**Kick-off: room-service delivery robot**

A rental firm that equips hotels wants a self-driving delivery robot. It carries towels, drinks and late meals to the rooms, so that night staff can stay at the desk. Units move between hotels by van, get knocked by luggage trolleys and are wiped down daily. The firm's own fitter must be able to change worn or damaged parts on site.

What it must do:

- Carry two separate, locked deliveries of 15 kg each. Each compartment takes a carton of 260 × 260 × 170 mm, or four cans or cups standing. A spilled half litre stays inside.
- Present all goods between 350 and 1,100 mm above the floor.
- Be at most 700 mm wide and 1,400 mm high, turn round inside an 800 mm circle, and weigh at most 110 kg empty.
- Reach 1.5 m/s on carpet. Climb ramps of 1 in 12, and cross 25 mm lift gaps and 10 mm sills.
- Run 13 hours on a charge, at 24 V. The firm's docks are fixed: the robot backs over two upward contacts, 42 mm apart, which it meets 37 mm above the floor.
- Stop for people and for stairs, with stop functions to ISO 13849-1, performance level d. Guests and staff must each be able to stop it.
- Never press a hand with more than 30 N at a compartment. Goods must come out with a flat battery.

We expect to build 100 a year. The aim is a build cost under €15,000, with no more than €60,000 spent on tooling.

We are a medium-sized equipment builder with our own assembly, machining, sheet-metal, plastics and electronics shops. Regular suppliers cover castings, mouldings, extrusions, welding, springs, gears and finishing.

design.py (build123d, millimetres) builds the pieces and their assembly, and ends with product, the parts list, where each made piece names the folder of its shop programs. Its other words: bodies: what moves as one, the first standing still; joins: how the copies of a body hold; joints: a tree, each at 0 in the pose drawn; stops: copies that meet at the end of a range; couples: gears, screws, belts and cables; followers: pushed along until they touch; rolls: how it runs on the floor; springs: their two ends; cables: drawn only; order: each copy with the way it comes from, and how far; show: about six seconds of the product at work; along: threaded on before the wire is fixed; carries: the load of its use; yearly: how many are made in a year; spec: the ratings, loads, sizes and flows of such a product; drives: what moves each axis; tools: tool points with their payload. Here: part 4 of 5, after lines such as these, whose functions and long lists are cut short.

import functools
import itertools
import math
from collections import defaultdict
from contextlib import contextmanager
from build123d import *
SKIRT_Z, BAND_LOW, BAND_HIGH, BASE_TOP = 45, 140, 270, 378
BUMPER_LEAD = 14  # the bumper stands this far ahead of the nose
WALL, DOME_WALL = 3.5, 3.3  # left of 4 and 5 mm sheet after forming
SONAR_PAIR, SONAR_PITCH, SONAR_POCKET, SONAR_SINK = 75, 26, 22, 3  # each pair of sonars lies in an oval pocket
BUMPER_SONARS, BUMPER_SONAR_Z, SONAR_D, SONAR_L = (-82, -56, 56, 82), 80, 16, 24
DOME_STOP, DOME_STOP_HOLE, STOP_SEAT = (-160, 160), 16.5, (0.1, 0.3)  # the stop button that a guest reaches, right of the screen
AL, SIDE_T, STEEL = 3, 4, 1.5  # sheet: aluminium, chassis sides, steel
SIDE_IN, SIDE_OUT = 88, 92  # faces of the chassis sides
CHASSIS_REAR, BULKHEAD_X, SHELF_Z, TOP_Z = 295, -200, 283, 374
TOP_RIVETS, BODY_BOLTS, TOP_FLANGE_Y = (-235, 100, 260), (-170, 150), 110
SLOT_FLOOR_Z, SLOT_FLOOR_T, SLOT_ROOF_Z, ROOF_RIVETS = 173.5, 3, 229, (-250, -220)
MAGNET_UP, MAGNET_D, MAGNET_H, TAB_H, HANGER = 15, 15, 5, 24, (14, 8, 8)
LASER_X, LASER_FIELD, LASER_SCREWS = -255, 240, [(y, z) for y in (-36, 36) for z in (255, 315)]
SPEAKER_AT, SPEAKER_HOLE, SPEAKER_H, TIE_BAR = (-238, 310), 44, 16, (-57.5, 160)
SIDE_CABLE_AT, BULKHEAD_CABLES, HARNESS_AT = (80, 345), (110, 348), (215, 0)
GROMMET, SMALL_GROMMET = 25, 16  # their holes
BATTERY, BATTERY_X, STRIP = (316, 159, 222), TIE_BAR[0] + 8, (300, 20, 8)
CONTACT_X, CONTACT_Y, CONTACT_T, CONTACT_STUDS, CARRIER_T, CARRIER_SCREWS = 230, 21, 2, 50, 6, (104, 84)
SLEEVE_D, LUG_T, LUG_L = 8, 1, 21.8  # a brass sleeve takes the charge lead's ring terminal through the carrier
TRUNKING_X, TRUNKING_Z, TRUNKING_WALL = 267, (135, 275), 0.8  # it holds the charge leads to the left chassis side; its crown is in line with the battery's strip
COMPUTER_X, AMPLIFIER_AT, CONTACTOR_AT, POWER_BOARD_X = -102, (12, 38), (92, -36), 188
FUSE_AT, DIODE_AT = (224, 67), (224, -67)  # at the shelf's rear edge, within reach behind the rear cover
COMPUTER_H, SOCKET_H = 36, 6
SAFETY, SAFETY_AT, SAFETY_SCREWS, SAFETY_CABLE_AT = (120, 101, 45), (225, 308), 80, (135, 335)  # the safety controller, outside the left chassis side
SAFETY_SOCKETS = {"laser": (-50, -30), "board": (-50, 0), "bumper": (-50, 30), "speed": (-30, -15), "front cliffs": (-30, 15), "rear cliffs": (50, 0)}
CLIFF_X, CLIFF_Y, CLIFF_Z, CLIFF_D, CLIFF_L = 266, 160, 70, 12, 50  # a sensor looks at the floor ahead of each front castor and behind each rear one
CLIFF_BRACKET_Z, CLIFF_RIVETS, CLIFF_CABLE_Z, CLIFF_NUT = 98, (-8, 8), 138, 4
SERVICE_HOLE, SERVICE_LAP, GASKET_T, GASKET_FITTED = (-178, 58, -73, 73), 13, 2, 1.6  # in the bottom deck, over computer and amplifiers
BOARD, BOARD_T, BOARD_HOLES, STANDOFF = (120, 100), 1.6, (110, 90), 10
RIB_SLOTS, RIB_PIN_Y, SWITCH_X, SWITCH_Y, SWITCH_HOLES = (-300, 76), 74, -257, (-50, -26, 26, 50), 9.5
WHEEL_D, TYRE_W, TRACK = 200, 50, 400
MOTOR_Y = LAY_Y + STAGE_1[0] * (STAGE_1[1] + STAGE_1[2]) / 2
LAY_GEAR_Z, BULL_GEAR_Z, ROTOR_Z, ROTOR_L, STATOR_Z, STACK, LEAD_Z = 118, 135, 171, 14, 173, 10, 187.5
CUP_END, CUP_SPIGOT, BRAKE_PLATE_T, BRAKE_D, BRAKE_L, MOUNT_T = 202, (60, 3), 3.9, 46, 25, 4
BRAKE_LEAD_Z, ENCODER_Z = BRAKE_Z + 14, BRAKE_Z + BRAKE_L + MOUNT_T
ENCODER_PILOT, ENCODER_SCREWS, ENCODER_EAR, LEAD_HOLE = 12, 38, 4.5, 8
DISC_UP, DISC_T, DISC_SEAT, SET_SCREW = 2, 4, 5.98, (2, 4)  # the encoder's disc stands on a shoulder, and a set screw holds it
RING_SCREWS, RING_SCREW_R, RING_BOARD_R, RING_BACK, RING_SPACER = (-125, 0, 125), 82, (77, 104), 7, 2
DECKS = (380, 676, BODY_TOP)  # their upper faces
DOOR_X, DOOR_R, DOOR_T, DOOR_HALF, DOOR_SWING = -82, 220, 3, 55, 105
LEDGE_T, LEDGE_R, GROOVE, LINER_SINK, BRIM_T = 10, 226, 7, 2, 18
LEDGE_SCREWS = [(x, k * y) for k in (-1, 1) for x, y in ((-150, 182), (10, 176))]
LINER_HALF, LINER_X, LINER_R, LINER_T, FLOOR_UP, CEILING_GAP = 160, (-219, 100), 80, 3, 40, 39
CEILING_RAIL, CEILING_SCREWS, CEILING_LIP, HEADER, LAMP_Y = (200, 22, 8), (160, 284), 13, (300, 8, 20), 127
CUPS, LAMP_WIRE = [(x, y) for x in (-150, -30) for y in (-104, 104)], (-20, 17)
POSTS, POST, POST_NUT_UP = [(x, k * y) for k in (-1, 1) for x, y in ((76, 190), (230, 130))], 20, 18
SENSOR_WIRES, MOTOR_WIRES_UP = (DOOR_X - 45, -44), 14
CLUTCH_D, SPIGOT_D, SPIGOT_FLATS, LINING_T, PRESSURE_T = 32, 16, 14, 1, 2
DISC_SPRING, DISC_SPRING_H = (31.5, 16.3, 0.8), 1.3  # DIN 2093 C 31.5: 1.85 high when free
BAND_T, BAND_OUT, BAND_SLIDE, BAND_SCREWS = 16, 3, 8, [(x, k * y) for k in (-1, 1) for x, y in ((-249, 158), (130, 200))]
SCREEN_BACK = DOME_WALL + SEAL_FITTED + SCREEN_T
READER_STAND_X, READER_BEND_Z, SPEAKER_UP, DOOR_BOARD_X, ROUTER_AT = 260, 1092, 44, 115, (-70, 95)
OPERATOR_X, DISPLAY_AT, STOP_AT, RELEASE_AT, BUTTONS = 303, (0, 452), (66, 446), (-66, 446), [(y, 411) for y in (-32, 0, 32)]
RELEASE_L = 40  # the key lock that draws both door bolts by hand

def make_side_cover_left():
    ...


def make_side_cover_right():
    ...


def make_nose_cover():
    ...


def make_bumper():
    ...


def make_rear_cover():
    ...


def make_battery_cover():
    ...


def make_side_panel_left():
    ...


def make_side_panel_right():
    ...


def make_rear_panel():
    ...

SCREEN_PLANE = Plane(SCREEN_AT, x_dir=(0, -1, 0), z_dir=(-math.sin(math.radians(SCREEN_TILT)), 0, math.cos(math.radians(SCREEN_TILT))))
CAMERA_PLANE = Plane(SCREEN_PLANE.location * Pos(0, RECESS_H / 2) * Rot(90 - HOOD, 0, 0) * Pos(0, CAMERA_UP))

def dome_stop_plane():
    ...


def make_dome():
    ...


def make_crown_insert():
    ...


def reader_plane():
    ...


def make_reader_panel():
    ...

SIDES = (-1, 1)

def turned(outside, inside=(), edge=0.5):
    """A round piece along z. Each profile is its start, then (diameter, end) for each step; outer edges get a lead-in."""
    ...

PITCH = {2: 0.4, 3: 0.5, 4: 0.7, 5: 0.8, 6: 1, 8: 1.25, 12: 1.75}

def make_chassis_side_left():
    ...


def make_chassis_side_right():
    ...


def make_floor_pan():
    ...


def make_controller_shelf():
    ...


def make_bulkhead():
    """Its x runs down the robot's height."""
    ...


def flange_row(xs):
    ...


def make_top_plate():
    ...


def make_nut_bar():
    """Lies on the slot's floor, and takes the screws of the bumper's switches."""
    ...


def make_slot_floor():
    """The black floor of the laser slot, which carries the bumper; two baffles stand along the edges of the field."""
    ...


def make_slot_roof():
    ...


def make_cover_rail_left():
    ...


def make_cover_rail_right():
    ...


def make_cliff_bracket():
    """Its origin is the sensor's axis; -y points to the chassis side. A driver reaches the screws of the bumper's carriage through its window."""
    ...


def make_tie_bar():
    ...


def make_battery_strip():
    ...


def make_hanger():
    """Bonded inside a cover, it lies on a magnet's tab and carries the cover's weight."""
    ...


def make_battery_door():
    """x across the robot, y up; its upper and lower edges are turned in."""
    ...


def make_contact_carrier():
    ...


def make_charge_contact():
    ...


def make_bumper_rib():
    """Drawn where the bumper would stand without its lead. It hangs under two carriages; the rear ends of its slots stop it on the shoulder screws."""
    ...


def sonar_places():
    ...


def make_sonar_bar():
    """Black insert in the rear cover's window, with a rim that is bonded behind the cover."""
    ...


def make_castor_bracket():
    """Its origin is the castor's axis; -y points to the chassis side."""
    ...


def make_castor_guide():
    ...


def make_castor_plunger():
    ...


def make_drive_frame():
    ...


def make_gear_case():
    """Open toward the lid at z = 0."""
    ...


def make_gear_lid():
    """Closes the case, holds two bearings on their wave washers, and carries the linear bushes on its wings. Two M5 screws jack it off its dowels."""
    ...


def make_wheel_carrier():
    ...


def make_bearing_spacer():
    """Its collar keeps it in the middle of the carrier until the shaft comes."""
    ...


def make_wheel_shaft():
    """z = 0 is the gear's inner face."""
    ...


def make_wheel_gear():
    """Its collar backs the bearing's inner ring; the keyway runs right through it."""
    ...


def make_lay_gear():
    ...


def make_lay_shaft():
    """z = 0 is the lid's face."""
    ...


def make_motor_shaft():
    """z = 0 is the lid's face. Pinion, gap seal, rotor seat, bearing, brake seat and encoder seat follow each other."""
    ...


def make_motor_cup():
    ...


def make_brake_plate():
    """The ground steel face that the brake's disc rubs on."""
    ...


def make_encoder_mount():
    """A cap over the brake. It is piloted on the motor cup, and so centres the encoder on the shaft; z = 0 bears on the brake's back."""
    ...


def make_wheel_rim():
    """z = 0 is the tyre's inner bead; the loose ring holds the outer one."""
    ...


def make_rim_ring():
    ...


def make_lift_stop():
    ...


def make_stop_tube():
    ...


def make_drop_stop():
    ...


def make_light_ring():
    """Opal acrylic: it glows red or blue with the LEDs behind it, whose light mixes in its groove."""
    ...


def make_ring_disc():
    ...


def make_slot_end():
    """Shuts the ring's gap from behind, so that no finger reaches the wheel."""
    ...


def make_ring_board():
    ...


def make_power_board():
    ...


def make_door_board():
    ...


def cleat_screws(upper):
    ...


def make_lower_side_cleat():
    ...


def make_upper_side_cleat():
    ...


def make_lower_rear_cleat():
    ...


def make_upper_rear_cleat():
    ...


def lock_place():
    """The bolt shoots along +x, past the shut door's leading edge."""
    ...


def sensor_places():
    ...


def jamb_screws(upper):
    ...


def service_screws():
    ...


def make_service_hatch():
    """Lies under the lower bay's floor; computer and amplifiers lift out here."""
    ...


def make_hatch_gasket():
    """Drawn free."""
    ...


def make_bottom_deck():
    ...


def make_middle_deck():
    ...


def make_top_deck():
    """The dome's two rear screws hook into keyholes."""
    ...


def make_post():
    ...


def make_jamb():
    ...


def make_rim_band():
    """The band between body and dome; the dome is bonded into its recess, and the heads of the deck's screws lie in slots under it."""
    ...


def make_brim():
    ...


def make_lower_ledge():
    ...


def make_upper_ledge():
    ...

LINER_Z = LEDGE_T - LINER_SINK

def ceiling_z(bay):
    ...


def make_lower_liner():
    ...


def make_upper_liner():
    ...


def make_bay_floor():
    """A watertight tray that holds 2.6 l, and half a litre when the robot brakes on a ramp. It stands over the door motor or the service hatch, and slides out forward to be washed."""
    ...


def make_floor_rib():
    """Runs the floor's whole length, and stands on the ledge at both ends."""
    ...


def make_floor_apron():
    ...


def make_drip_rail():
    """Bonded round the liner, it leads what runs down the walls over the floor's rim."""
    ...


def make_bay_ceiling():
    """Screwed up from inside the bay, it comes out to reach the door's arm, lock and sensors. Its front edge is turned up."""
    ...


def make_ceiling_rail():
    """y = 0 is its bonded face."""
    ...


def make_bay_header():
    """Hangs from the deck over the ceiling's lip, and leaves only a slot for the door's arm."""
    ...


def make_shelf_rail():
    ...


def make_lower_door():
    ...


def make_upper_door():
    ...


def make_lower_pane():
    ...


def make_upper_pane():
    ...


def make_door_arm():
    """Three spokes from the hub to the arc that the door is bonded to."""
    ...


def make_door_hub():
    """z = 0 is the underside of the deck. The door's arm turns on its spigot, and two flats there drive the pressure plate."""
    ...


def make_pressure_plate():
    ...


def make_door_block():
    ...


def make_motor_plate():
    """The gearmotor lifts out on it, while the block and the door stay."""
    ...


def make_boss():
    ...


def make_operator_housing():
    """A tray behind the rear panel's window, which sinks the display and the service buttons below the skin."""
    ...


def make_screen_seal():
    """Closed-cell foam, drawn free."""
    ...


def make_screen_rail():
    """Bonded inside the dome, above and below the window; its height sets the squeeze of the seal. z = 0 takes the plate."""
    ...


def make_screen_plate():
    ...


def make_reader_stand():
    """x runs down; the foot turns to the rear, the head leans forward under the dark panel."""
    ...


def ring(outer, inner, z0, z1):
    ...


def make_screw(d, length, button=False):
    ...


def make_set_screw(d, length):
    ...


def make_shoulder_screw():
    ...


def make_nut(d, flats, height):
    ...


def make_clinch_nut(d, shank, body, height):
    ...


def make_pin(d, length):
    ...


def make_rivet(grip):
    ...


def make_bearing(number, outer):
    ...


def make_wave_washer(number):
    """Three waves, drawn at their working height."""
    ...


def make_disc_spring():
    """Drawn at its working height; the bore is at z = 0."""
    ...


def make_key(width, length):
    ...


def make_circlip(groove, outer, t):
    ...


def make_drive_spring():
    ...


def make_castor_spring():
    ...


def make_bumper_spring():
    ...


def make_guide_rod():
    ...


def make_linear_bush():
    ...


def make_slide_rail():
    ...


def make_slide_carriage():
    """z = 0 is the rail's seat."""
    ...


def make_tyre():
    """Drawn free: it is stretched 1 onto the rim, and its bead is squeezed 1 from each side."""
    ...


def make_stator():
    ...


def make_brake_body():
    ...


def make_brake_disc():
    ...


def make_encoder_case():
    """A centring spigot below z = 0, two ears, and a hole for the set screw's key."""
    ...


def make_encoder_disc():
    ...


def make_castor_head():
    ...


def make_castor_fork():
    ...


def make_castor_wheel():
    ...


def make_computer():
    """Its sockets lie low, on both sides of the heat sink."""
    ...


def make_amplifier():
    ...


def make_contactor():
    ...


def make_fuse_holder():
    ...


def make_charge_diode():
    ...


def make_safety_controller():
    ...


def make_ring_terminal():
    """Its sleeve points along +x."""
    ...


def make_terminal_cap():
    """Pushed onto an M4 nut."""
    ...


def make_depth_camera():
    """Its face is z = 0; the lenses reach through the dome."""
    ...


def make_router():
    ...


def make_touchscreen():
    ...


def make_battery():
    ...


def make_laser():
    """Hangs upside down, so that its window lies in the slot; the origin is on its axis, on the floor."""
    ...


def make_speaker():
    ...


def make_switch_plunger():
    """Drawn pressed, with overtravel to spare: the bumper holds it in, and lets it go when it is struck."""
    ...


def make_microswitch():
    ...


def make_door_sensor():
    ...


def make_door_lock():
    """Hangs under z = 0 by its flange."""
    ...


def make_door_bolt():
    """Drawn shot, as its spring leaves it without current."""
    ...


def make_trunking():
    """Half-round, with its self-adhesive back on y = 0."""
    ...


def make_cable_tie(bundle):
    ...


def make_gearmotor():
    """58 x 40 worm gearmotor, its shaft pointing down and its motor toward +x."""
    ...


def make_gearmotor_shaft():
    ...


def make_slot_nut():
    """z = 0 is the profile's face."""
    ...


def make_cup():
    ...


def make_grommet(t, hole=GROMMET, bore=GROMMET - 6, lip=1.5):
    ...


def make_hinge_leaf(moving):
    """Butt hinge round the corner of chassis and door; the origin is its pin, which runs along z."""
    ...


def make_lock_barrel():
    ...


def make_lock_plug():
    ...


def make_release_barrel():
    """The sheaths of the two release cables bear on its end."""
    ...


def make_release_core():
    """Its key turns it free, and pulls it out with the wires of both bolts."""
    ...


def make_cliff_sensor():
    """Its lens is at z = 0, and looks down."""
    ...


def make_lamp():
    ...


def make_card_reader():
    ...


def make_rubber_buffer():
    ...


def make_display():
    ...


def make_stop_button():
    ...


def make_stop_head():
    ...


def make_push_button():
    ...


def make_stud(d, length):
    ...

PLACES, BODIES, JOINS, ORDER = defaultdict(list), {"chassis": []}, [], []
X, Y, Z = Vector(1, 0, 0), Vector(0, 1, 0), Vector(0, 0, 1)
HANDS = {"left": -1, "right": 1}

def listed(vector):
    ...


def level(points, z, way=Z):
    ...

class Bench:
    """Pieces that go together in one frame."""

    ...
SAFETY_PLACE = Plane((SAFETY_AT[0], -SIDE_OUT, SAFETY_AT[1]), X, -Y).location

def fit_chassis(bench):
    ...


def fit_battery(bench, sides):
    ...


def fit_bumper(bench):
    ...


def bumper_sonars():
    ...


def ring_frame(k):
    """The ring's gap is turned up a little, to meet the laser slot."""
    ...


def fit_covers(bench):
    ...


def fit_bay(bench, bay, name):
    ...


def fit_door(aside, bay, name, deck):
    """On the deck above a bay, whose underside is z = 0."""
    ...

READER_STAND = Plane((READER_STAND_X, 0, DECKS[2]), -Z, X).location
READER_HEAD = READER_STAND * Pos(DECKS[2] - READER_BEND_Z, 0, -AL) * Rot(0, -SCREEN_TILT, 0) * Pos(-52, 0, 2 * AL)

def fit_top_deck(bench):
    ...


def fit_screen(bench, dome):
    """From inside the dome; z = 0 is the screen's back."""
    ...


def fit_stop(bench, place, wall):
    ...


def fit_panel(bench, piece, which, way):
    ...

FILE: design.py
def fit_body(bench):
    under = DECKS[0] - AL
    with bench.group("body", Z, 40) as body:
        deck = body.put("Bottom deck", Pos(0, 0, under))
        body.put("Clinch nut M6", *level(flange_row(BODY_BOLTS), DECKS[0]), press=deck)
        body.put("Clinch nut M4", *level(LEDGE_SCREWS + service_screws(), under, -Z), press=deck)
        body.grommet(deck, Pos(*HARNESS_AT, DECKS[0]))
        body.put("Hatch gasket", Pos(0, 0, DECKS[0]))
        body.put("Service hatch", Pos(0, 0, DECKS[0] + GASKET_FITTED))
        body.put("Button screw M4x10", *level(service_screws(), DECKS[0] + GASKET_FITTED + AL))
        fit_bay(body, 0, "Lower")
        body.put("Post", *level(POSTS, DECKS[0]))
        body.put("Button screw M5x16", *level(POSTS, under, -Z))
        inward = [Plane((x, y - math.copysign(POST / 2, y), DECKS[1] - AL + POST_NUT_UP), Z, (0, -y, 0)).location for x, y in POSTS]
        body.put("Slot nut", *inward, way=Z, travel=340)
        with body.group("middle deck", Z, 660, Pos(0, 0, DECKS[1] - AL)) as aside:
            middle = aside.put("Middle deck")
            aside.put("Clinch nut M4", *level(LEDGE_SCREWS, 0, -Z), press=middle)
            fit_door(aside, 0, "Lower", middle)
        body.put("Jamb", *[Plane((0, y, 0), X, -Y).location for _, y in jamb_screws(0)], way=-X, travel=100)  # their slots set the deck's height
        body.put("Button screw M4x12", *level(jamb_screws(0), under, -Z))
        body.put("Button screw M5x8", *[at * Pos(0, 0, AL) for at in inward], travel=12)
        fit_bay(body, 1, "Upper")
        fit_top_deck(body)
        body.put("Button screw M5x16", *level(POSTS, DECKS[2]))
        for piece, which, way in (("Rear panel", "rear", X), ("Side panel left", "left", -Y), ("Side panel right", "right", Y)):
            fit_panel(body, piece, which, way)
        body.put("Button screw M4x12", *level(jamb_screws(1), DECKS[2]))
        body.put("Button screw M4x10", *level(cleat_screws(0), under, -Z), *level(cleat_screws(1), DECKS[2]))
        with body.group("dome", [(-BAND_SLIDE, 0, 0), (0, 0, 240)]) as aside:
            band = aside.put("Rim band", Pos(0, 0, DECKS[2]))
            aside.put("Insert M4", *level(BAND_SCREWS, DECKS[2], -Z), press=band)
            aside.put("Locking screw M4x10", *level(BAND_SCREWS[1::2], DECKS[2] - AL - 0.1, -Z))
            dome = aside.put("Dome", glue=band)
            aside.put("Crown insert", glue=dome)
            aside.put("Reader panel", reader_plane().location, glue=dome)
            aside.put("Depth camera", CAMERA_PLANE.offset(-DOME_WALL).location, way=-CAMERA_PLANE.z_dir, travel=15, glue=dome)
            fit_screen(aside, dome)
            fit_stop(aside, dome_stop_plane().offset(STOP_SEAT[0]).location, DOME_WALL + STOP_SEAT[1])
        body.put("Brim", Pos(0, 0, DECKS[2] - BRIM_T), way=-X, travel=100)
        body.put("Button screw M4x25", *level(BAND_SCREWS[::2], DECKS[2] - BRIM_T, -Z))
    bench.put("Cap screw M6x16", *level(flange_row(BODY_BOLTS), TOP_Z - SIDE_T, -Z), travel=25)


# Screws in tapped metal go in with medium threadlocker, the gear lids with liquid gasket, each gearbox has 30 g of grease,
# and each motor's lead is potted into its cup: none of this is drawn
@functools.cache
def lay_out():
    bench = Bench(Location(), "chassis", ORDER)
    sides = fit_chassis(bench)
    fit_bumper(bench)
    fit_body(bench)
    fit_battery(bench, sides)
    fit_covers(bench)
    wire_base()
    wire_body()


# ---------------------------------------------------------------- cables
CABLES = []
POWER_PLUGS = {"supply": (-50, 28), "computer": (-50, 12), "coil": (-50, -6), "amplifiers": (-50, -24), "signals": (-38, -14),
               "left ring": (-41, -42), "right ring": (-41, 42), "left brake": (-28, -42), "right brake": (-28, 42), "safety": (2, -42),
               "body": (27, 0), "stop": (48, 26), "panel": (48, -24)}
DOOR_PLUGS = {"supply": (48, 0), "lower motor": (48, -24), "lower sensors": (24, -40), "lower lamp": (48, 24), "upper lamp": (24, 40),
              "upper motor": (-48, 0), "upper sensors": (-48, -24), "screen": (-20, -40), "router": (-48, 24), "reader": (-4, 40),
              "lower lock": (2, -40), "upper lock": (-28, 40)}
RING_PLUG, PLUG_H = (96, 0), 9


def cable(d, *corners, finish="black rubber", bend=3.2):
    """Straight runs between corners (x, y, z), each rounded to a radius of `bend` diameters; a fourth item names a moving body."""
    points, through = [Vector(*tuple(c)[:3]) for c in corners], []
    for k, (corner, point) in enumerate(zip(corners, points)):
        body = (*corner, "chassis")[3]
        ways = [(b - a).normalized() for a, b in zip(points[max(k - 1, 0):], points[max(k, 1):k + 2])]
        reach = bend * d * math.tan(math.radians(ways[0].get_angle(ways[-1]) / 2))
        for way, sign in zip(ways, SIDES):
            through.append([body, [round(v, 1) for v in point + way * sign * reach], listed(way)])
    CABLES.append({"d": d, "finish": finish, "through": through})


def arch(d, start, z, *stops, **words):
    """Up from a socket to the height z, across by way of (x, y) stops, and down to the last, a socket."""
    cable(d, start, *[(*tuple(p)[:2], z) for p in (start, *stops)], stops[-1], **words)


def chain(d, terminals, way, body="chassis"):
    """Loops from each terminal to the next."""
    for a, b in zip(terminals, terminals[1:]):
        cable(d, *[(*p, body) for p in (a, a + way, b + way, b)])


def power_plug(name):
    return POWER_BOARD_X + POWER_PLUGS[name][0], POWER_PLUGS[name][1], SHELF_Z + STANDOFF + BOARD_T


def door_plug(name, y=0):
    return DOOR_BOARD_X + DOOR_PLUGS[name][0], DOOR_PLUGS[name][1] + y, DECKS[2] - AL + STANDOFF + BOARD_T


def computer_plug(end, y):
    return COMPUTER_X + 50 * end, y, SHELF_Z + AL + COMPUTER_H + SOCKET_H


def safety_plug(name, off=0):
    return (SAFETY_PLACE * Pos(*SAFETY_SOCKETS[name], SAFETY[2] + SOCKET_H) * Pos(0, off)).position


def to_safety(d, start, x, z, *corners, reach=22):
    """From a socket of the safety controller through its grommet, where the cable lies x, z off the middle."""
    (gx, gz), out = SAFETY_CABLE_AT, start.Y - reach - d
    cable(d, start, (start.X, out, start.Z), (gx + x, out, gz + z), (gx + x, 6 * d - SIDE_IN + 4, gz + z), *corners)


def wire_base():
    shelf, red = SHELF_Z + AL, {"finish": "red rubber"}
    amplifier = lambda k, end, out: (AMPLIFIER_AT[0] + 36 * end, k * (AMPLIFIER_AT[1] + out), shelf + 34)
    contactor = lambda x, y: (CONTACTOR_AT[0] + 13 * x, CONTACTOR_AT[1] + 20 * y, shelf + 44)
    fuse = lambda end, y: (FUSE_AT[0] + 14 * end, FUSE_AT[1] + 6.5 * y, shelf + 28)
    diode = lambda end, y: (DIODE_AT[0] + 14 * end, DIODE_AT[1] + 6.5 * y, shelf + 28)
    rear, top, supply = BATTERY_X + BATTERY[0] + 5, SKIRT_Z + AL + STRIP[2] + 180, power_plug("supply")
    cable(6, (rear, -3, top), (rear, -3, 345), (*fuse(1, -1)[:2], 345), fuse(1, -1), **red)
    cable(6, (rear, -16, top), (rear, -16, 305), (246, -38, 362), (amplifier(-1, 1, -19)[0], -19, 366), amplifier(-1, 1, -19))
    cable(4, (rear, 30, top), (rear, 30, 366), (*computer_plug(1, 45)[:2], 366), computer_plug(1, 45))
    arch(5, fuse(-1, 1), 356, (125, 66), contactor(1, 1), **red)
    arch(2.5, fuse(-1, -1), 326, (supply[0], supply[1] + 2, supply[2]), **red)
    arch(2.5, amplifier(1, 1, -22), 332, (70, 4), (110, 4), (supply[0], supply[1] - 2, supply[2]))
    arch(5, amplifier(-1, 1, -22), 342, amplifier(1, 1, -18))
    arch(3, power_plug("coil"), 344, contactor(1, -1))
    arch(4, power_plug("computer"), 360, computer_plug(1, 10))
    arch(3, power_plug("signals"), 367, computer_plug(1, 20))
    arch(3, power_plug("amplifiers"), 348, amplifier(-1, -1, -22))
    arch(3, amplifier(-1, -1, -18), 336, amplifier(1, -1, -20))
    arch(4, diode(-1, 1), 338, (196, 0), (fuse(-1, 1)[0] - 4, *fuse(-1, 1)[1:]), **red)
    arch(4, diode(-1, -1), 330, (rear + 1, -58), (rear + 1, -21, top))
    start = power_plug("safety")
    to_safety(6, safety_plug("board"), 2, -3, (start[0], start[1], SAFETY_CABLE_AT[1] - 3), start)
    for hand, k in HANDS.items():
        lift, (x, z), motor = f"{hand} suspension", SIDE_CABLE_AT, WHEEL_D / 2 + MOTOR_Y
        arch(5, contactor(-1, 1), 352, amplifier(k, 1, -7), **red)
        arch(3, computer_plug(1, k * 38), 354, amplifier(k, -1, -14))
        start, w = amplifier(k, -1, 14), LEAD_Z
        cable(6, start, (*start[:2], z + 3), (x - 3, k * 56, z + 3), (x - 3, k * 160, z + 3), (0, k * w, z - 10, lift), (0, k * w, motor + 28, lift), finish="orange rubber")
        start, w = power_plug(f"{hand} brake"), BRAKE_LEAD_Z
        cable(3, start, (*start[:2], z - 5), (x - 2, k * 70, z - 5), (x - 2, k * 170, z - 5), (0, k * w, z - 40, lift), (0, k * w, motor + BRAKE_D / 2, lift))
        start, w = amplifier(k, 1, 20), ENCODER_Z + 4
        cable(3, start, (*start[:2], z - 4), (x + 4, k * 70, z - 4), (x + 4, k * 180, z - 4), (40, k * 205, motor - 14, lift), (40, k * w, motor - 14, lift), (14, k * w, motor - 5, lift))
        start, end = power_plug(f"{hand} ring"), (ring_frame(k) * Pos(*RING_PLUG, -RING_BACK - RING_SPACER - BOARD_T)).position
        cable(3, start, (*start[:2], z + 3), (x + 5, k * 72, z + 3), (x + 5, k * 150, z + 3), (end.X + 20, k * 195, 290), (end.X, k * 205, end.Z), end)
        start, low = computer_plug(-1, k * 45), BULKHEAD_CABLES[1]
        cable(3, start, (*start[:2], 356), (-180, k * 6, low + 2), (-214, k * 6, low + 2), (SPEAKER_AT[0], k * 60, low), (SPEAKER_AT[0], k * 60, SPEAKER_AT[1]), (SPEAKER_AT[0], k * (SIDE_IN - SPEAKER_H), SPEAKER_AT[1]))
        # The charge leads run under the battery, between the cliff bracket's rivets and up the trunking, clear of the battery's way out.
        lug, x, under = (CONTACT_X - CONTACT_STUDS / 2 + LUG_L, k * CONTACT_Y, SKIRT_Z + 3.4), CLIFF_X + 2.1 * k, SKIRT_Z + 5.5
        (foot, head), beside, inside = TRUNKING_Z, 5.5 - SIDE_IN, 3 - SIDE_IN
        rise = [(x, beside, under), (x, beside, foot - 16), (x, inside, foot - 4), (x, inside, head + 4), (x, beside + 2, head + 24), (x, beside + 2, 336)]
        cable(4, lug, (lug[0] + 6, *lug[1:]), (246, k * CONTACT_Y - 10, under + 1), (x, k * CONTACT_Y - 22, under), *rise, (*diode(1, k)[:2], 336), diode(1, k), **(red if k > 0 else {}))
    start = computer_plug(-1, 6)
    cable(4, start, (*start[:2], 356), (-188, 0, low - 1), (LASER_X + 14, 0, low - 1), (LASER_X + 14, 0, 333))
    to_safety(4, safety_plug("laser"), -4, 2, (100, -64, 362), (-140, -56, 362), (-186, 0, low + 5), (LASER_X + 6, 0, low + 5), (LASER_X + 6, 0, 333))
    sonars = [p + X * (SONAR_L - BUMPER_LEAD) for p in bumper_sonars()]
    switches = [Vector(SWITCH_X - 7, y, SLOT_FLOOR_Z - 4.6) for y in SWITCH_Y]
    down = lambda lane, y, up: [(-180, lane, 370), (-180, lane, 200), (-180, y, BULKHEAD_CABLES[0] + up), (-230, y, BULKHEAD_CABLES[0] + up)]
    chain(2, sonars, X * 10, "bumper")
    start = computer_plug(-1, -20)
    cable(3, start, (*start[:2], 370), *down(start[1], 0, -4), (*(sonars[1] + X * 30), "bumper"), (*sonars[1], "bumper"))
    for k, pair in zip(SIDES, (switches[1::-1], switches[2:])):  # each side's two switches in series
        chain(1.6, [pair[0] + Y * k * 8, pair[1]], Z * -14)
        for n, tag in enumerate((pair[0], pair[1] + Y * k * 8)):
            off = k * (1 + 2 * n)
            to_safety(1.6, safety_plug("bumper", off), 2 + off, 5.5, (110, off - 68, 370), (-150, off - 68, 370), *down(off - 32, off, 3), (tag.X, tag.Y, BULKHEAD_CABLES[0] + 3), tag)
    for k in SIDES:
        # Each wheel's encoder and Hall signals are tapped at its amplifier's socket.
        end, x, z = amplifier(k, 1, 13), -3 + 0.5 * k, -3.5 - 1.8 * k
        to_safety(3, safety_plug("speed", 5 * k), x, z, (100, -66, 334 + 2 * k), (*end[:2], 334 + 2 * k), end, reach=34)
        front, rear = (Vector(x, k * CLIFF_Y, CLIFF_Z + CLIFF_L) for x in (-CLIFF_X, CLIFF_X))
        to_safety(3, safety_plug("front cliffs", 5 * k), 7, 0.5 + 1.6 * k, (118, -78 + 2 * k, 364), (-150, -78 + 2 * k, 364), *down(-46 - 2 * k, 6 * k, -1.5),
                  (-CLIFF_X, k * 60, CLIFF_CABLE_Z), (-CLIFF_X, k * CLIFF_Y, CLIFF_CABLE_Z), front, reach=40)
        end = safety_plug("rear cliffs", 5 * k)
        across = [(CLIFF_X, CLIFF_Y, 345), (288, 120, 345), (288, -CLIFF_Y - 10, 345)] if k > 0 else [(CLIFF_X, -CLIFF_Y, 260)]
        cable(3, rear, *across, (end.X, -CLIFF_Y - 10, end.Z), end)
    sonars, start = [p - X * (SONAR_L + SONAR_SINK) for p in sonar_places()], computer_plug(1, -50)
    chain(2, sonars, X * -10)
    cable(3, start, (*start[:2], 367), (255, sonars[1].Y, 367), (280, sonars[1].Y, sonars[1].Z), sonars[1])


def wire_body():
    lane = lambda x, y, z: (HARNESS_AT[0] + x, HARNESS_AT[1] + y, z)
    above = DECKS[2] + 34
    arch(6, Vector(power_plug("body")) + Z * PLUG_H, above + 4, Vector(door_plug("supply")) + Z * PLUG_H)
    start, router = computer_plug(1, -15), lambda y: (ROUTER_AT[0] + 32, ROUTER_AT[1] + y, DECKS[2] + 31)
    cable(4, start, (*start[:2], 356), lane(-5.5, 0, 356), lane(-5.5, 0, above + 20), (*router(-18)[:2], above + 20), router(-18), finish="grey rubber")
    for name, k, end in (("stop", 1, (OPERATOR_X - 30, STOP_AT[0] - 4, STOP_AT[1] - 3)), ("panel", -1, (OPERATOR_X - 10, *DISPLAY_AT))):
        start = power_plug(name)
        cable(4, start, (*start[:2], 320), lane(2, k * 5.5, 350), lane(2, k * 5.5, end[2]), (end[0] - 25, *end[1:]), end)
    tag, lead = ((dome_stop_plane().location * Pos(4, 3, -reach)).position for reach in (33, 48))
    end = (OPERATOR_X - 30, STOP_AT[0] + 4, STOP_AT[1] + 3)
    cable(3, tag, lead, (-60, 150, above + 30), (120, 100, above + 30), lane(-4.6, 4.6, above + 30), lane(-4.6, 4.6, end[2]), (end[0] - 25, *end[1:]), end)
    for (y, z), k in itertools.product(BUTTONS, SIDES):
        chain(1.6, [Vector(OPERATOR_X - 20, y + k * 2.5, z), Vector(OPERATOR_X - 10, y + k * 2.5, DISPLAY_AT[1] - 20)], X * -22)
    for bay, name in enumerate(("lower", "upper")):
        deck, top = DECKS[bay + 1], DECKS[bay] + ceiling_z(bay)
        wires = deck + LINER_Z + MOTOR_WIRES_UP
        down = lambda start, x, y, z, rise: [start, (*start[:2], above + rise), lane(x, y, above + rise), lane(x, y, z)]
        start, end = door_plug(f"{name} motor"), (DOOR_X + 99, -11, deck + AL + 16.5)
        cable(3, *([start, (*start[:2], deck + 26)] if bay else [*down(start, 4, -5, wires, 0), (80, -3, wires)]), (end[0] + 18, *end[1:]), end)
        for k, at in zip(SIDES, sensor_places()):
            start, (x, y) = door_plug(f"{name} sensors", 2 * k), SENSOR_WIRES
            end, lead = ((at * Pos(k * reach, 0, deck - AL - 3.5)).position for reach in (14, 24))
            run = [start, (*start[:2], wires + 6)] if bay else [*down(start, k * 1.2 - 2, -6.5, wires + 2 * k, 8), (80, 2, wires + 2 * k), (40, -45 - 2 * k, wires)]
            cable(2, *run, (x, y - 1.5 * k, wires), (x, y - 1.5 * k, deck - AL - 8), lead, end)
        start, (x, y) = door_plug(f"{name} lock"), SENSOR_WIRES
        end, lead = ((lock_place() * Pos(-reach, -6.5, deck - AL - 8)).position for reach in (19, 30))
        run = [start, (*start[:2], above + 26), (0, -34, above + 26), (-40, -41, wires)] if bay else [*down(start, 6.5, 1.5, wires + 4.5, 14), (80, -1, wires + 4.5), (40, -40, wires)]
        cable(2.5, *run, (x + 2.5, y, wires), (x + 2.5, y, deck - AL - 8), lead, end)
        # The Bowden cable from the release lock to the bolt's tail passes the open door's edge, over its arm.
        start, z = Vector(OPERATOR_X + 3 - RELEASE_L, RELEASE_AT[0] + 6.5 - 13 * bay, RELEASE_AT[1]), deck - AL - 9
        end, lead = ((lock_place() * Pos(-reach, 0, z)).position for reach in (19, 80))
        cable(4, start, (200, start.Y, start.Z), (200, start.Y, z), (140, -45, z), (-20, -80, z), lead, end, finish="grey rubber", bend=10)
        start, lamp = door_plug(f"{name} lamp"), (LAMP_WIRE[0], LAMP_Y)
        z = top - LAMP_WIRE[1]
        cable(3, *down(start, 1.6 - 3.2 * bay, 6.5, z, 6), (110, 150, z), (60, LINER_HALF + 10, z), (lamp[0], LINER_HALF + 14, z), (*lamp, z), (*lamp, top - 6))
    back = lambda x, y, z: (SCREEN_PLANE.location * Pos(x, y, -SCREEN_BACK - z)).position
    for d, start, x in ((4, door_plug("screen"), 80), (4, router(18), -80)):
        cable(d, start, (*start[:2], back(x, 20, 30).Z), back(x, 20, 30), back(x, 20, 0))
    camera = lambda reach: CAMERA_PLANE.offset(-DOME_WALL - reach).origin
    cable(3, camera(14), camera(50), back(64, 50, 30), back(64, 50, 0))
    arch(3, door_plug("router"), above + 12, router(-23))
    start, reader = door_plug("reader"), lambda y: (READER_HEAD * Pos(0, y, 3.5)).position
    cable(3, start, (*start[:2], above + 40), reader(52), reader(30))
    speaker = (READER_STAND * Pos(-SPEAKER_UP, 0, -SPEAKER_H)).position
    cable(3, speaker, speaker - X * 16, (200, -60, above + 40), back(64, 20, 30), back(64, 20, 0))


def copies(name, piece):
    return [place * piece for place in PLACES[name]]


def made(name, material, finish):
    return name, {"folder": name.lower().replace(" ", "_"), "material": material, "finish": finish}


def bought(name, sold_as, material, finish, grams, threads=None, **words):
    return name, {"bought": sold_as, "material": material, "finish": finish, "grams": grams, **({"threads": threads} if threads else {}), **words}


def tapped(d, places, z0, z1, pitch=None):
    return [{"male": False, "d": d, "pitch": pitch or PITCH[d], "from": [x, y, z0], "to": [x, y, z1]} for x, y in places]


def male(d, z0, z1, pitch=None):
    return [{**tapped(d, [(0, 0)], z0, z1, pitch)[0], "male": True}]


ABS, POM, SHEET, ALLOY, DC01, S235, CRMO = "ABS", "acetal (POM)", "aluminium 5052-H32", "aluminium 6061-T6", "steel DC01", "mild steel S235", "alloy steel 42CrMo4"
PURPLE, WHITE, SILVER, POWDER, ANODISED = "#a0409a paint", "#f0eeee paint", "#e4e0e0 paint", "black paint", "black anodised aluminium"
FREE_CUTTING = "free-cutting steel 11SMnPb30"
BLACK, PLAIN, SMOKED, OPAL = "black plastic", "white plastic", "#30283c plastic", "#faf4f2 plastic"
MOTOR = "frameless torque motor 60 x 10, bore 33, 0.5 N m, Hall sensors, wound for 24 V, 11 A, 4000 rpm"
BRAKE, ENCODER = "spring-applied brake 0.5 N m, 24 V, bore 7, 46 x 25, 7 W", "optical kit encoder 512 lines, 5 V, centring spigot, hub 6 with set screw"
GEARMOTOR, CASTOR = "self-locking worm gearmotor 24 V 0.6 A, 10 rpm, 3.5 N m", "swivel stem castor 75 x 25, M12, ball race, 60 kg"
LOCK, STOP = "cam lock, 19 mm barrel, 35 mm cam", "latching emergency stop switch 16 mm, two NC contacts"
SWITCH, TIE = "long-stroke plunger microswitch 20 x 10 x 6.4, 2 A", "nylon tie 3.6 wide, drawn tight and cut"
SLIDE = "profile rail and carriage miniature 12, long, 70 long, 3.72 kN, rail tapped M4 from below"
BUTTON, BOLT_LOCK = "momentary push button switch 12 mm, 2 A", "solenoid bolt lock 24 V 8 W, spring-shot, stroke 10, with emergency release by Bowden cable"
RELEASE = "emergency release lock, 19 mm barrel, with pull-out core and two Bowden cables"
CLIFF = "photoelectric floor sensor M12 x 50 with background suppression, 20 to 150 mm, 24 V 0.5 W"

if __name__ == "__main__":
    lay_out()
    assembly = Compound(children=[
        *copies("Side cover left", make_side_cover_left()),  # Side cover left
        *copies("Side cover right", make_side_cover_right()),  # Side cover right
        *copies("Nose cover", make_nose_cover()),  # Nose cover
        *copies("Bumper", make_bumper()),  # Bumper
        *copies("Rear cover", make_rear_cover()),  # Rear cover
        *copies("Battery cover", make_battery_cover()),  # Battery cover
        *copies("Side panel left", make_side_panel_left()),  # Side panel left
        *copies("Side panel right", make_side_panel_right()),  # Side panel right
        *copies("Rear panel", make_rear_panel()),  # Rear panel
        *copies("Dome", make_dome()),  # Dome
        *copies("Crown insert", make_crown_insert()),  # Crown insert
        *copies("Reader panel", make_reader_panel()),  # Reader panel
        *copies("Chassis side left", make_chassis_side_left()),  # Chassis side left
        *copies("Chassis side right", make_chassis_side_right()),  # Chassis side right
        *copies("Floor pan", make_floor_pan()),  # Floor pan
        *copies("Controller shelf", make_controller_shelf()),  # Controller shelf
        *copies("Bulkhead", make_bulkhead()),  # Bulkhead
        *copies("Top plate", make_top_plate()),  # Top plate
        *copies("Slot floor", make_slot_floor()),  # Slot floor
        *copies("Nut bar", make_nut_bar()),  # Nut bar
        *copies("Slot roof", make_slot_roof()),  # Slot roof
        *copies("Cover rail left", make_cover_rail_left()),  # Cover rail left
        *copies("Cover rail right", make_cover_rail_right()),  # Cover rail right
        *copies("Cliff bracket", make_cliff_bracket()),  # Cliff bracket
        *copies("Tie bar", make_tie_bar()),  # Tie bar
        *copies("Battery strip", make_battery_strip()),  # Battery strip
        *copies("Hanger", make_hanger()),  # Hanger
        *copies("Battery door", make_battery_door()),  # Battery door
        *copies("Contact carrier", make_contact_carrier()),  # Contact carrier
        *copies("Charge contact", make_charge_contact()),  # Charge contact
        *copies("Bumper rib", make_bumper_rib()),  # Bumper rib
        *copies("Bumper spring", make_bumper_spring()),  # Bumper spring
        *copies("Sonar bar", make_sonar_bar()),  # Sonar bar
        *copies("Castor bracket", make_castor_bracket()),  # Castor bracket
        *copies("Castor guide", make_castor_guide()),  # Castor guide
        *copies("Castor plunger", make_castor_plunger()),  # Castor plunger
        *copies("Castor spring", make_castor_spring()),  # Castor spring
        *copies("Drive frame", make_drive_frame()),  # Drive frame
        *copies("Gear case", make_gear_case()),  # Gear case

        *copies("Gear lid", make_gear_lid()),  # Gear lid
        *copies("Wheel carrier", make_wheel_carrier()),  # Wheel carrier
        *copies("Bearing spacer", make_bearing_spacer()),  # Bearing spacer
        *copies("Wheel shaft", make_wheel_shaft()),  # Wheel shaft
        *copies("Wheel gear", make_wheel_gear()),  # Wheel gear
        *copies("Lay gear", make_lay_gear()),  # Lay gear
        *copies("Lay shaft", make_lay_shaft()),  # Lay shaft
        *copies("Motor shaft", make_motor_shaft()),  # Motor shaft
        *copies("Motor cup", make_motor_cup()),  # Motor cup
        *copies("Brake plate", make_brake_plate()),  # Brake plate
        *copies("Encoder mount", make_encoder_mount()),  # Encoder mount
        *copies("Wheel rim", make_wheel_rim()),  # Wheel rim
        *copies("Rim ring", make_rim_ring()),  # Rim ring
        *copies("Lift stop", make_lift_stop()),  # Lift stop
        *copies("Stop tube", make_stop_tube()),  # Stop tube
        *copies("Drop stop", make_drop_stop()),  # Drop stop
        *copies("Drive spring", make_drive_spring()),  # Drive spring
        *copies("Light ring", make_light_ring()),  # Light ring
        *copies("Ring disc", make_ring_disc()),  # Ring disc
        *copies("Slot end", make_slot_end()),  # Slot end
        *copies("Ring board", make_ring_board()),  # Ring board
        *copies("Power board", make_power_board()),  # Power board
        *copies("Door board", make_door_board()),  # Door board
        *copies("Bottom deck", make_bottom_deck()),  # Bottom deck
        *copies("Service hatch", make_service_hatch()),  # Service hatch
        *copies("Hatch gasket", make_hatch_gasket()),  # Hatch gasket
        *copies("Middle deck", make_middle_deck()),  # Middle deck
        *copies("Top deck", make_top_deck()),  # Top deck
        *copies("Post", make_post()),  # Post
        *copies("Jamb", make_jamb()),  # Jamb
        *copies("Lower side cleat", make_lower_side_cleat()),  # Lower side cleat
        *copies("Upper side cleat", make_upper_side_cleat()),  # Upper side cleat
        *copies("Lower rear cleat", make_lower_rear_cleat()),  # Lower rear cleat
        *copies("Upper rear cleat", make_upper_rear_cleat()),  # Upper rear cleat
        *copies("Rim band", make_rim_band()),  # Rim band
        *copies("Brim", make_brim()),  # Brim
        *copies("Lower ledge", make_lower_ledge()),  # Lower ledge
        *copies("Upper ledge", make_upper_ledge()),  # Upper ledge
        *copies("Lower liner", make_lower_liner()),  # Lower liner
        *copies("Upper liner", make_upper_liner()),  # Upper liner
        *copies("Bay floor", make_bay_floor()),  # Bay floor
        *copies("Floor rib", make_floor_rib()),  # Floor rib
        *copies("Floor apron", make_floor_apron()),  # Floor apron
        *copies("Drip rail", make_drip_rail()),  # Drip rail
        *copies("Bay ceiling", make_bay_ceiling()),  # Bay ceiling
        *copies("Ceiling rail", make_ceiling_rail()),  # Ceiling rail
        *copies("Bay header", make_bay_header()),  # Bay header
        *copies("Shelf rail", make_shelf_rail()),  # Shelf rail
        *copies("Lower door", make_lower_door()),  # Lower door
        *copies("Upper door", make_upper_door()),  # Upper door
        *copies("Lower pane", make_lower_pane()),  # Lower pane
        *copies("Upper pane", make_upper_pane()),  # Upper pane
        *copies("Door arm", make_door_arm()),  # Door arm
        *copies("Door hub", make_door_hub()),  # Door hub
        *copies("Pressure plate", make_pressure_plate()),  # Pressure plate
        *copies("Door block", make_door_block()),  # Door block
        *copies("Motor plate", make_motor_plate()),  # Motor plate
        *copies("Boss", make_boss()),  # Boss
        *copies("Operator housing", make_operator_housing()),  # Operator housing
        *copies("Screen seal", make_screen_seal()),  # Screen seal
        *copies("Screen rail", make_screen_rail()),  # Screen rail
        *copies("Screen plate", make_screen_plate()),  # Screen plate
        *copies("Reader stand", make_reader_stand()),  # Reader stand
        *copies("Set screw M2x4", make_set_screw(*SET_SCREW)),  # Set screw M2x4
        *copies("Cap screw M2x12", make_screw(2, 12)),  # Cap screw M2x12
        *copies("Cap screw M3x8", make_screw(3, 8)),  # Cap screw M3x8
        *copies("Cap screw M3x10", make_screw(3, 10)),  # Cap screw M3x10
        *copies("Cap screw M3x12", make_screw(3, 12)),  # Cap screw M3x12
        *copies("Cap screw M3x40", make_screw(3, 40)),  # Cap screw M3x40
        *copies("Cap screw M4x12", make_screw(4, 12)),  # Cap screw M4x12
        *copies("Cap screw M5x12", make_screw(5, 12)),  # Cap screw M5x12
        *copies("Cap screw M5x16", make_screw(5, 16)),  # Cap screw M5x16
        *copies("Cap screw M5x20", make_screw(5, 20)),  # Cap screw M5x20
        *copies("Cap screw M6x16", make_screw(6, 16)),  # Cap screw M6x16
        *copies("Button screw M4x8", make_screw(4, 8, True)),  # Button screw M4x8
        *copies("Button screw M4x10", make_screw(4, 10, True)),  # Button screw M4x10
        *copies("Button screw M4x12", make_screw(4, 12, True)),  # Button screw M4x12
        *copies("Button screw M4x25", make_screw(4, 25, True)),  # Button screw M4x25
        *copies("Button screw M5x8", make_screw(5, 8, True)),  # Button screw M5x8
        *copies("Button screw M5x12", make_screw(5, 12, True)),  # Button screw M5x12
        *copies("Button screw M5x16", make_screw(5, 16, True)),  # Button screw M5x16
        *copies("Button screw M6x16", make_screw(6, 16, True)),  # Button screw M6x16
        *copies("Lock nut M4", make_nut(4, 7, 5)),  # Lock nut M4
        *copies("Lock nut M5", make_nut(5, 8, 6.2)),  # Lock nut M5
        *copies("Lock nut M6", make_nut(6, 10, 7)),  # Lock nut M6
        *copies("Lock nut M8", make_nut(8, 13, 9.2)),  # Lock nut M8
        *copies("Washer M5", ring(10, 5.3, 0, 1)),  # Washer M5
        *copies("Washer M6", ring(12, 6.4, 0, 1.6)),  # Washer M6
        *copies("Stud M4x16", make_stud(4, 16)),  # Stud M4x16
        *copies("Stud M6x20", make_stud(6, 20)),  # Stud M6x20
        *copies("Standoff M3x10", ring(4.2, 3, 0, STANDOFF)),  # Standoff M3x10
        *copies("Clinch nut M4", make_clinch_nut(4, 5.4, 7.9, 2)),  # Clinch nut M4
        *copies("Clinch nut M5", make_clinch_nut(5, 6.4, 8.7, 2)),  # Clinch nut M5
        *copies("Clinch nut M6", make_clinch_nut(6, 8.7, 11, 4)),  # Clinch nut M6
        *copies("Insert M4", ring(5, 4, -8, 0)),  # Insert M4
        *copies("Dowel 4x16", make_pin(4, 16)),  # Dowel 4x16
        *copies("Dowel 4x40", make_pin(4, 40)),  # Dowel 4x40
        *copies("Magnet", make_stud(MAGNET_D, MAGNET_H)),  # Magnet
        *copies("Bearing 6000 outer", make_bearing(6000, True)),  # Bearing 6000 outer
        *copies("Bearing 6000 inner", make_bearing(6000, False)),  # Bearing 6000 inner
        *copies("Bearing 6001 outer", make_bearing(6001, True)),  # Bearing 6001 outer
        *copies("Bearing 6001 inner", make_bearing(6001, False)),  # Bearing 6001 inner
        *copies("Bearing 6004 outer", make_bearing(6004, True)),  # Bearing 6004 outer
        *copies("Bearing 6004 inner", make_bearing(6004, False)),  # Bearing 6004 inner
        *copies("Bearing 6900 outer", make_bearing(6900, True)),  # Bearing 6900 outer
        *copies("Bearing 6900 inner", make_bearing(6900, False)),  # Bearing 6900 inner
        *copies("Bearing 6902 outer", make_bearing(6902, True)),  # Bearing 6902 outer
        *copies("Bearing 6902 inner", make_bearing(6902, False)),  # Bearing 6902 inner
        *copies("Rivet 4.8x8", make_rivet(2 * STEEL)),  # Rivet 4.8x8
        *copies("Rivet 4.8x10", make_rivet(STEEL + SIDE_T)),  # Rivet 4.8x10
        *copies("Rivet 4.8x12", make_rivet(AL + SIDE_T)),  # Rivet 4.8x12
        *copies("Circlip 15", make_circlip(14.3, 18.7, 1)),  # Circlip 15
        *copies("Circlip 16", make_circlip(15.2, 19.6, 1)),  # Circlip 16
        *copies("Circlip 20", make_circlip(19, 24.2, 1.2)),  # Circlip 20
        *copies("Circlip 28", make_circlip(26.6, 33, 1.5)),  # Circlip 28
        *copies("Key 2x10", make_key(2, 10)),  # Key 2x10
        *copies("Key 5x12", make_key(5, 12)),  # Key 5x12
        *copies("Key 6x14", make_key(6, 14)),  # Key 6x14
        *copies("Key 6x18", make_key(6, 18)),  # Key 6x18
        *copies("Wheel washer", ring(30, 6.4, 0, 1.5)),  # Wheel washer
        *copies("Wave washer 6000", make_wave_washer(6000)),  # Wave washer 6000
        *copies("Wave washer 6001", make_wave_washer(6001)),  # Wave washer 6001
        *copies("Disc spring", make_disc_spring()),  # Disc spring
        *copies("Clutch lining", ring(CLUTCH_D, DISC_SPRING[1], 0, LINING_T)),  # Clutch lining
        *copies("Contact sleeve", ring(SLEEVE_D, 4.3, 0, CARRIER_T)),  # Contact sleeve
        *copies("Ring terminal", make_ring_terminal()),  # Ring terminal
        *copies("Terminal cap", make_terminal_cap()),  # Terminal cap
        *copies("Locking screw M4x10", make_screw(4, 10, True)),  # Locking screw M4x10
        *copies("Locking screw M6x16", make_screw(6, 16, True)),  # Locking screw M6x16
        *copies("Spacer", ring(6, 3.2, 0, RING_SPACER)),  # Spacer
        *copies("Shoulder screw", make_shoulder_screw()),  # Shoulder screw
        *copies("Slot nut", make_slot_nut()),  # Slot nut
        *copies("Grommet 1.5", make_grommet(STEEL, LEAD_HOLE, 5)),  # Grommet 1.5
        *copies("Grommet 2", make_grommet(2, LEAD_HOLE, 4)),  # Grommet 2
        *copies("Grommet 3", make_grommet(AL)),  # Grommet 3
        *copies("Grommet 4", make_grommet(SIDE_T)),  # Grommet 4
        *copies("Grommet 4 small", make_grommet(SIDE_T, SMALL_GROMMET, 10, 1)),  # Grommet 4 small
        *copies("Rubber buffer", make_rubber_buffer()),  # Rubber buffer
        *copies("Harness tie", make_cable_tie(16.5)),  # Harness tie
        *copies("Cable tie", make_cable_tie(14.6)),  # Cable tie
        *copies("Lead trunking", make_trunking()),  # Lead trunking
        *copies("Hinge chassis leaf", make_hinge_leaf(False)),  # Hinge chassis leaf
        *copies("Hinge door leaf", make_hinge_leaf(True)),  # Hinge door leaf
        *copies("Lock barrel", make_lock_barrel()),  # Lock barrel
        *copies("Lock plug", make_lock_plug()),  # Lock plug
        *copies("Lock nut M19", make_nut(19, 22, 3)),  # Lock nut M19
        *copies("Release barrel", make_release_barrel()),  # Release barrel
        *copies("Release core", make_release_core()),  # Release core
        *copies("Release nut", make_nut(19, 22, 3)),  # Release nut
        *copies("Castor head", make_castor_head()),  # Castor head
        *copies("Castor fork", make_castor_fork()),  # Castor fork
        *copies("Castor wheel", make_castor_wheel()),  # Castor wheel
        *copies("Guide rod", make_guide_rod()),  # Guide rod
        *copies("Linear bush", make_linear_bush()),  # Linear bush
        *copies("Bumper rail", make_slide_rail()),  # Bumper rail
        *copies("Bumper carriage", make_slide_carriage()),  # Bumper carriage
        *copies("Shaft seal", ring(42, 25, 0, 7)),  # Shaft seal
        *copies("Tyre", make_tyre()),  # Tyre
        *copies("Motor stator", make_stator()),  # Motor stator
        *copies("Motor rotor", ring(41.8, 33, 0, ROTOR_L)),  # Motor rotor
        *copies("Brake body", make_brake_body()),  # Brake body
        *copies("Brake disc", make_brake_disc()),  # Brake disc
        *copies("Encoder case", make_encoder_case()),  # Encoder case
        *copies("Encoder disc", make_encoder_disc()),  # Encoder disc
        *copies("Battery", make_battery()),  # Battery
        *copies("Navigation computer", make_computer()),  # Navigation computer
        *copies("Wheel amplifier", make_amplifier()),  # Wheel amplifier
        *copies("Contactor", make_contactor()),  # Contactor
        *copies("Fuse holder", make_fuse_holder()),  # Fuse holder
        *copies("Charge diode", make_charge_diode()),  # Charge diode
        *copies("Safety controller", make_safety_controller()),  # Safety controller
        *copies("Safety laser", make_laser()),  # Safety laser
        *copies("Depth camera", make_depth_camera()),  # Depth camera
        *copies("Sonar", turned([-SONAR_L, (SONAR_D, 0)])),  # Sonar
        *copies("Cliff sensor", make_cliff_sensor()),  # Cliff sensor
        *copies("Cliff sensor nut", make_nut(CLIFF_D, 17, CLIFF_NUT)),  # Cliff sensor nut
        *copies("Speaker", make_speaker()),  # Speaker
        *copies("Bumper switch", make_microswitch()),  # Bumper switch
        *copies("Bumper switch plunger", make_switch_plunger()),  # Bumper switch plunger
        *copies("Door gearmotor", make_gearmotor()),  # Door gearmotor
        *copies("Door gearmotor shaft", make_gearmotor_shaft()),  # Door gearmotor shaft
        *copies("Door sensor", make_door_sensor()),  # Door sensor
        *copies("Door magnet", make_door_sensor()),  # Door magnet
        *copies("Door lock", make_door_lock()),  # Door lock
        *copies("Door bolt", make_door_bolt()),  # Door bolt
        *copies("Bay lamp", make_lamp()),  # Bay lamp
        *copies("Cup", make_cup()),  # Cup
        *copies("Touchscreen", make_touchscreen()),  # Touchscreen
        *copies("Radio router", make_router()),  # Radio router
        *copies("Card reader", make_card_reader()),  # Card reader
        *copies("Display", make_display()),  # Display
        *copies("Stop button", make_stop_button()),  # Stop button
        *copies("Stop button head", make_stop_head()),  # Stop button head
        *copies("Stop button nut", make_nut(16, 19, 4)),  # Stop button nut
        *copies("Push button", make_push_button()),  # Push button
        *copies("Push button nut", make_nut(12, 14, 3)),  # Push button nut
    ])

product = {
    "name": "Hotel delivery robot",
    "yearly": 100,
    "pieces": dict([
        made("Side cover left", ABS, PURPLE),
        made("Side cover right", ABS, PURPLE),
        made("Nose cover", ABS, PURPLE),
        made("Bumper", ABS, PURPLE),
        made("Rear cover", ABS, PURPLE),
        made("Battery cover", ABS, PURPLE),
        made("Side panel left", ABS, WHITE),
        made("Side panel right", ABS, WHITE),
        made("Rear panel", ABS, WHITE),
        made("Dome", ABS, SILVER),
        made("Crown insert", ABS, "#602070 paint"),
        made("Reader panel", ABS, BLACK),
        made("Chassis side left", SHEET, ANODISED),
        made("Chassis side right", SHEET, ANODISED),
        made("Floor pan", SHEET, "aluminium"),
        made("Controller shelf", SHEET, "aluminium"),
        made("Bulkhead", SHEET, ANODISED),
        made("Top plate", SHEET, ANODISED),
        made("Slot floor", S235, POWDER),
        made("Nut bar", DC01, "blackened steel"),
        made("Slot roof", DC01, POWDER),
        made("Cover rail left", DC01, POWDER),
        made("Cover rail right", DC01, POWDER),
        made("Cliff bracket", DC01, POWDER),
        made("Tie bar", ALLOY, "aluminium"),
        made("Battery strip", ABS, BLACK),
        made("Hanger", ABS, PLAIN),
        made("Battery door", DC01, "zinc steel"),
        made("Contact carrier", POM, BLACK),
        made("Charge contact", "brass C260", "nickel"),
        made("Bumper rib", ABS, BLACK),
        made("Bumper spring", "spring steel", "steel"),
        made("Sonar bar", "PETG", BLACK),
        made("Castor bracket", S235, "blackened steel"),
        made("Castor guide", "phosphor bronze", "bronze"),
        made("Castor plunger", "stainless steel 303", "stainless steel"),
        made("Castor spring", "spring steel", "steel"),
        made("Drive frame", S235, "blackened steel"),
        made("Gear case", ALLOY, ANODISED),
        made("Gear lid", ALLOY, ANODISED),
        made("Wheel carrier", ALLOY, "aluminium"),
        made("Bearing spacer", FREE_CUTTING, "steel"),
        made("Wheel shaft", CRMO, "steel"),
        made("Wheel gear", CRMO, "steel"),
        made("Lay gear", CRMO, "steel"),
        made("Lay shaft", CRMO, "steel"),
        made("Motor shaft", CRMO, "steel"),
        made("Motor cup", ALLOY, ANODISED),
        made("Brake plate", S235, "steel"),
        made("Encoder mount", ALLOY, "aluminium"),
        made("Wheel rim", ALLOY, "aluminium"),
        made("Rim ring", SHEET, "aluminium"),
        made("Lift stop", "rubber", "black rubber"),
        made("Stop tube", "aluminium 6063-T6", "aluminium"),
        made("Drop stop", "rubber", "black rubber"),
        made("Drive spring", "spring steel", "steel"),
        made("Light ring", "acrylic", OPAL),
        made("Ring disc", ABS, PURPLE),
        made("Slot end", ABS, BLACK),
        made("Ring board", "FR4", "white plastic"),
        made("Power board", "FR4", "green plastic"),
        made("Door board", "FR4", "green plastic"),
        made("Bottom deck", SHEET, "aluminium"),
        made("Service hatch", SHEET, "aluminium"),
        made("Hatch gasket", "rubber", "black rubber"),
        made("Middle deck", SHEET, "aluminium"),
        made("Top deck", SHEET, "aluminium"),
        made("Post", "aluminium 6063-T6", "aluminium"),
        made("Jamb", ALLOY, WHITE),
        made("Lower side cleat", "PETG", PLAIN),
        made("Upper side cleat", "PETG", PLAIN),
        made("Lower rear cleat", "PETG", PLAIN),
        made("Upper rear cleat", "PETG", PLAIN),
        made("Rim band", ABS, SILVER),
        made("Brim", ABS, SILVER),
        made("Lower ledge", ABS, PLAIN),
        made("Upper ledge", ABS, PLAIN),
        made("Lower liner", ABS, PLAIN),
        made("Upper liner", ABS, PLAIN),
        made("Bay floor", ABS, PLAIN),
        made("Floor rib", ABS, PLAIN),
        made("Floor apron", ABS, PLAIN),
        made("Drip rail", ABS, PLAIN),
        made("Bay ceiling", ABS, PLAIN),
        made("Ceiling rail", ABS, PLAIN),
        made("Bay header", ABS, PLAIN),
        made("Shelf rail", ABS, PLAIN),
        made("Lower door", ABS, PLAIN),
        made("Upper door", ABS, PLAIN),
        made("Lower pane", "acrylic", SMOKED),
        made("Upper pane", "acrylic", SMOKED),
        made("Door arm", SHEET, "aluminium"),
        made("Door hub", FREE_CUTTING, "blackened steel"),
        made("Pressure plate", DC01, "blackened steel"),
        made("Door block", ALLOY, "aluminium"),
        made("Motor plate", SHEET, "aluminium"),
        made("Boss", ALLOY, "chrome"),
        made("Operator housing", "PETG", "dark grey plastic"),
        made("Screen seal", "foam", "black rubber"),
        made("Screen rail", ABS, PLAIN),
        made("Screen plate", SHEET, "aluminium"),
        made("Reader stand", SHEET, "aluminium"),
        ("Set screw M2x4", {"bought": "ISO4026 M2x4"}),
        ("Cap screw M2x12", {"bought": "ISO4762 M2x12"}),
        ("Cap screw M3x8", {"bought": "ISO4762 M3x8"}),
        ("Cap screw M3x10", {"bought": "ISO4762 M3x10"}),
        ("Cap screw M3x12", {"bought": "ISO4762 M3x12"}),
        ("Cap screw M3x40", {"bought": "ISO4762 M3x40"}),
        ("Cap screw M4x12", {"bought": "ISO4762 M4x12"}),
        ("Cap screw M5x12", {"bought": "ISO4762 M5x12"}),
        ("Cap screw M5x16", {"bought": "ISO4762 M5x16"}),
        ("Cap screw M5x20", {"bought": "ISO4762 M5x20"}),
        ("Cap screw M6x16", {"bought": "ISO4762 M6x16"}),
        ("Button screw M4x8", {"bought": "ISO7380 M4x8"}),
        ("Button screw M4x10", {"bought": "ISO7380 M4x10"}),
        ("Button screw M4x12", {"bought": "ISO7380 M4x12"}),
        ("Button screw M4x25", {"bought": "ISO7380 M4x25"}),
        ("Button screw M5x8", {"bought": "ISO7380 M5x8"}),
        ("Button screw M5x12", {"bought": "ISO7380 M5x12"}),
        ("Button screw M5x16", {"bought": "ISO7380 M5x16"}),
        ("Button screw M6x16", {"bought": "ISO7380 M6x16"}),
        ("Lock nut M4", {"bought": "ISO10511 M4"}),
        ("Lock nut M5", {"bought": "ISO7040 M5"}),
        ("Lock nut M6", {"bought": "ISO7040 M6"}),
        ("Lock nut M8", {"bought": "ISO7040 M8"}),
        ("Washer M5", {"bought": "ISO7089 M5"}),
        ("Washer M6", {"bought": "ISO7089 M6"}),
        ("Stud M4x16", {"bought": "STUD M4x16"}),
        ("Stud M6x20", {"bought": "STUD M6x20"}),
        ("Standoff M3x10", {"bought": "STANDOFF M3x10"}),
        ("Clinch nut M4", {"bought": "CLINCH M4"}),
        ("Clinch nut M5", {"bought": "CLINCH M5"}),
        ("Clinch nut M6", {"bought": "CLINCH M6"}),
        ("Insert M4", {"bought": "INSERT M4x8"}),
        ("Dowel 4x16", {"bought": "ISO2338 4x16"}),
        ("Dowel 4x40", {"bought": "ISO2338 4x40"}),
        ("Magnet", {"bought": "MAGNET 15x5"}),
        ("Bearing 6000 outer", {"bought": "BEARING 6000"}),
        ("Bearing 6000 inner", {"bought": "BEARING 6000"}),
        ("Bearing 6001 outer", {"bought": "BEARING 6001"}),
        ("Bearing 6001 inner", {"bought": "BEARING 6001"}),
        ("Bearing 6004 outer", {"bought": "BEARING 6004"}),
        ("Bearing 6004 inner", {"bought": "BEARING 6004"}),
        ("Bearing 6900 outer", {"bought": "BEARING 6900"}),
        ("Bearing 6900 inner", {"bought": "BEARING 6900"}),
        ("Bearing 6902 outer", {"bought": "BEARING 6902"}),
        ("Bearing 6902 inner", {"bought": "BEARING 6902"}),
        bought("Rivet 4.8x8", "aluminium blind rivet 4.8 x 8, dome head", "aluminium", "aluminium", 1.2, set=True),
        bought("Rivet 4.8x10", "aluminium blind rivet 4.8 x 10, dome head", "aluminium", "aluminium", 1.3, set=True),
        bought("Rivet 4.8x12", "aluminium blind rivet 4.8 x 12, dome head", "aluminium", "aluminium", 1.4, set=True),
        bought("Circlip 15", "circlip DIN 471 15 x 1", "spring steel", "blackened steel", 0.7),
        bought("Circlip 16", "circlip DIN 471 16 x 1", "spring steel", "blackened steel", 0.7),
        bought("Circlip 20", "circlip DIN 471 20 x 1.2", "spring steel", "blackened steel", 1.3),
        bought("Circlip 28", "circlip DIN 471 28 x 1.5", "spring steel", "blackened steel", 3),
        bought("Key 2x10", "parallel key DIN 6885 A 2 x 2 x 10", "steel C45", "steel", 0.3),
        bought("Key 5x12", "parallel key DIN 6885 A 5 x 5 x 12", "steel C45", "steel", 2.2),
        bought("Key 6x14", "parallel key DIN 6885 A 6 x 6 x 14", "steel C45", "steel", 3.6),
        bought("Key 6x18", "parallel key DIN 6885 A 6 x 6 x 18", "steel C45", "steel", 4.7),
        bought("Wheel washer", "large or penny washer M6, 30 x 1.5, zinc steel", "steel", "zinc steel", 8),
        bought("Wave washer 6000", "wave spring washer for bearing 6000, 25.6 x 21.4 x 0.3, 40 N", "spring steel", "blackened steel", 0.4, flexible=True),
        bought("Wave washer 6001", "wave spring washer for bearing 6001, 27.6 x 23 x 0.3, 40 N", "spring steel", "blackened steel", 0.4, flexible=True),
        bought("Disc spring", "disc spring DIN 2093 C 31.5 x 16.3 x 0.8, 600 N as fitted", "spring steel", "blackened steel", 3.6, flexible=True),
        bought("Clutch lining", "friction washer for a slip clutch 32 x 16.3 x 1, organic lining", "phenolic laminate", "brown plastic", 1.1),
        bought("Contact sleeve", "brass spacer sleeve 4.3 x 8 x 6", "brass", "nickel", 1.8),
        bought("Ring terminal", "insulated cable lug, flat-backed, for an M4 stud and 6 mm2", "copper", "yellow plastic", 1.5),
        bought("Terminal cap", "insulating cap for an M4 nut", "rubber", "black rubber", 0.5),
        bought("Locking screw M4x10", "button head screw M4 x 10 with nylon locking patch", "steel", "zinc steel", 1.3, male(4, 0, -10)),
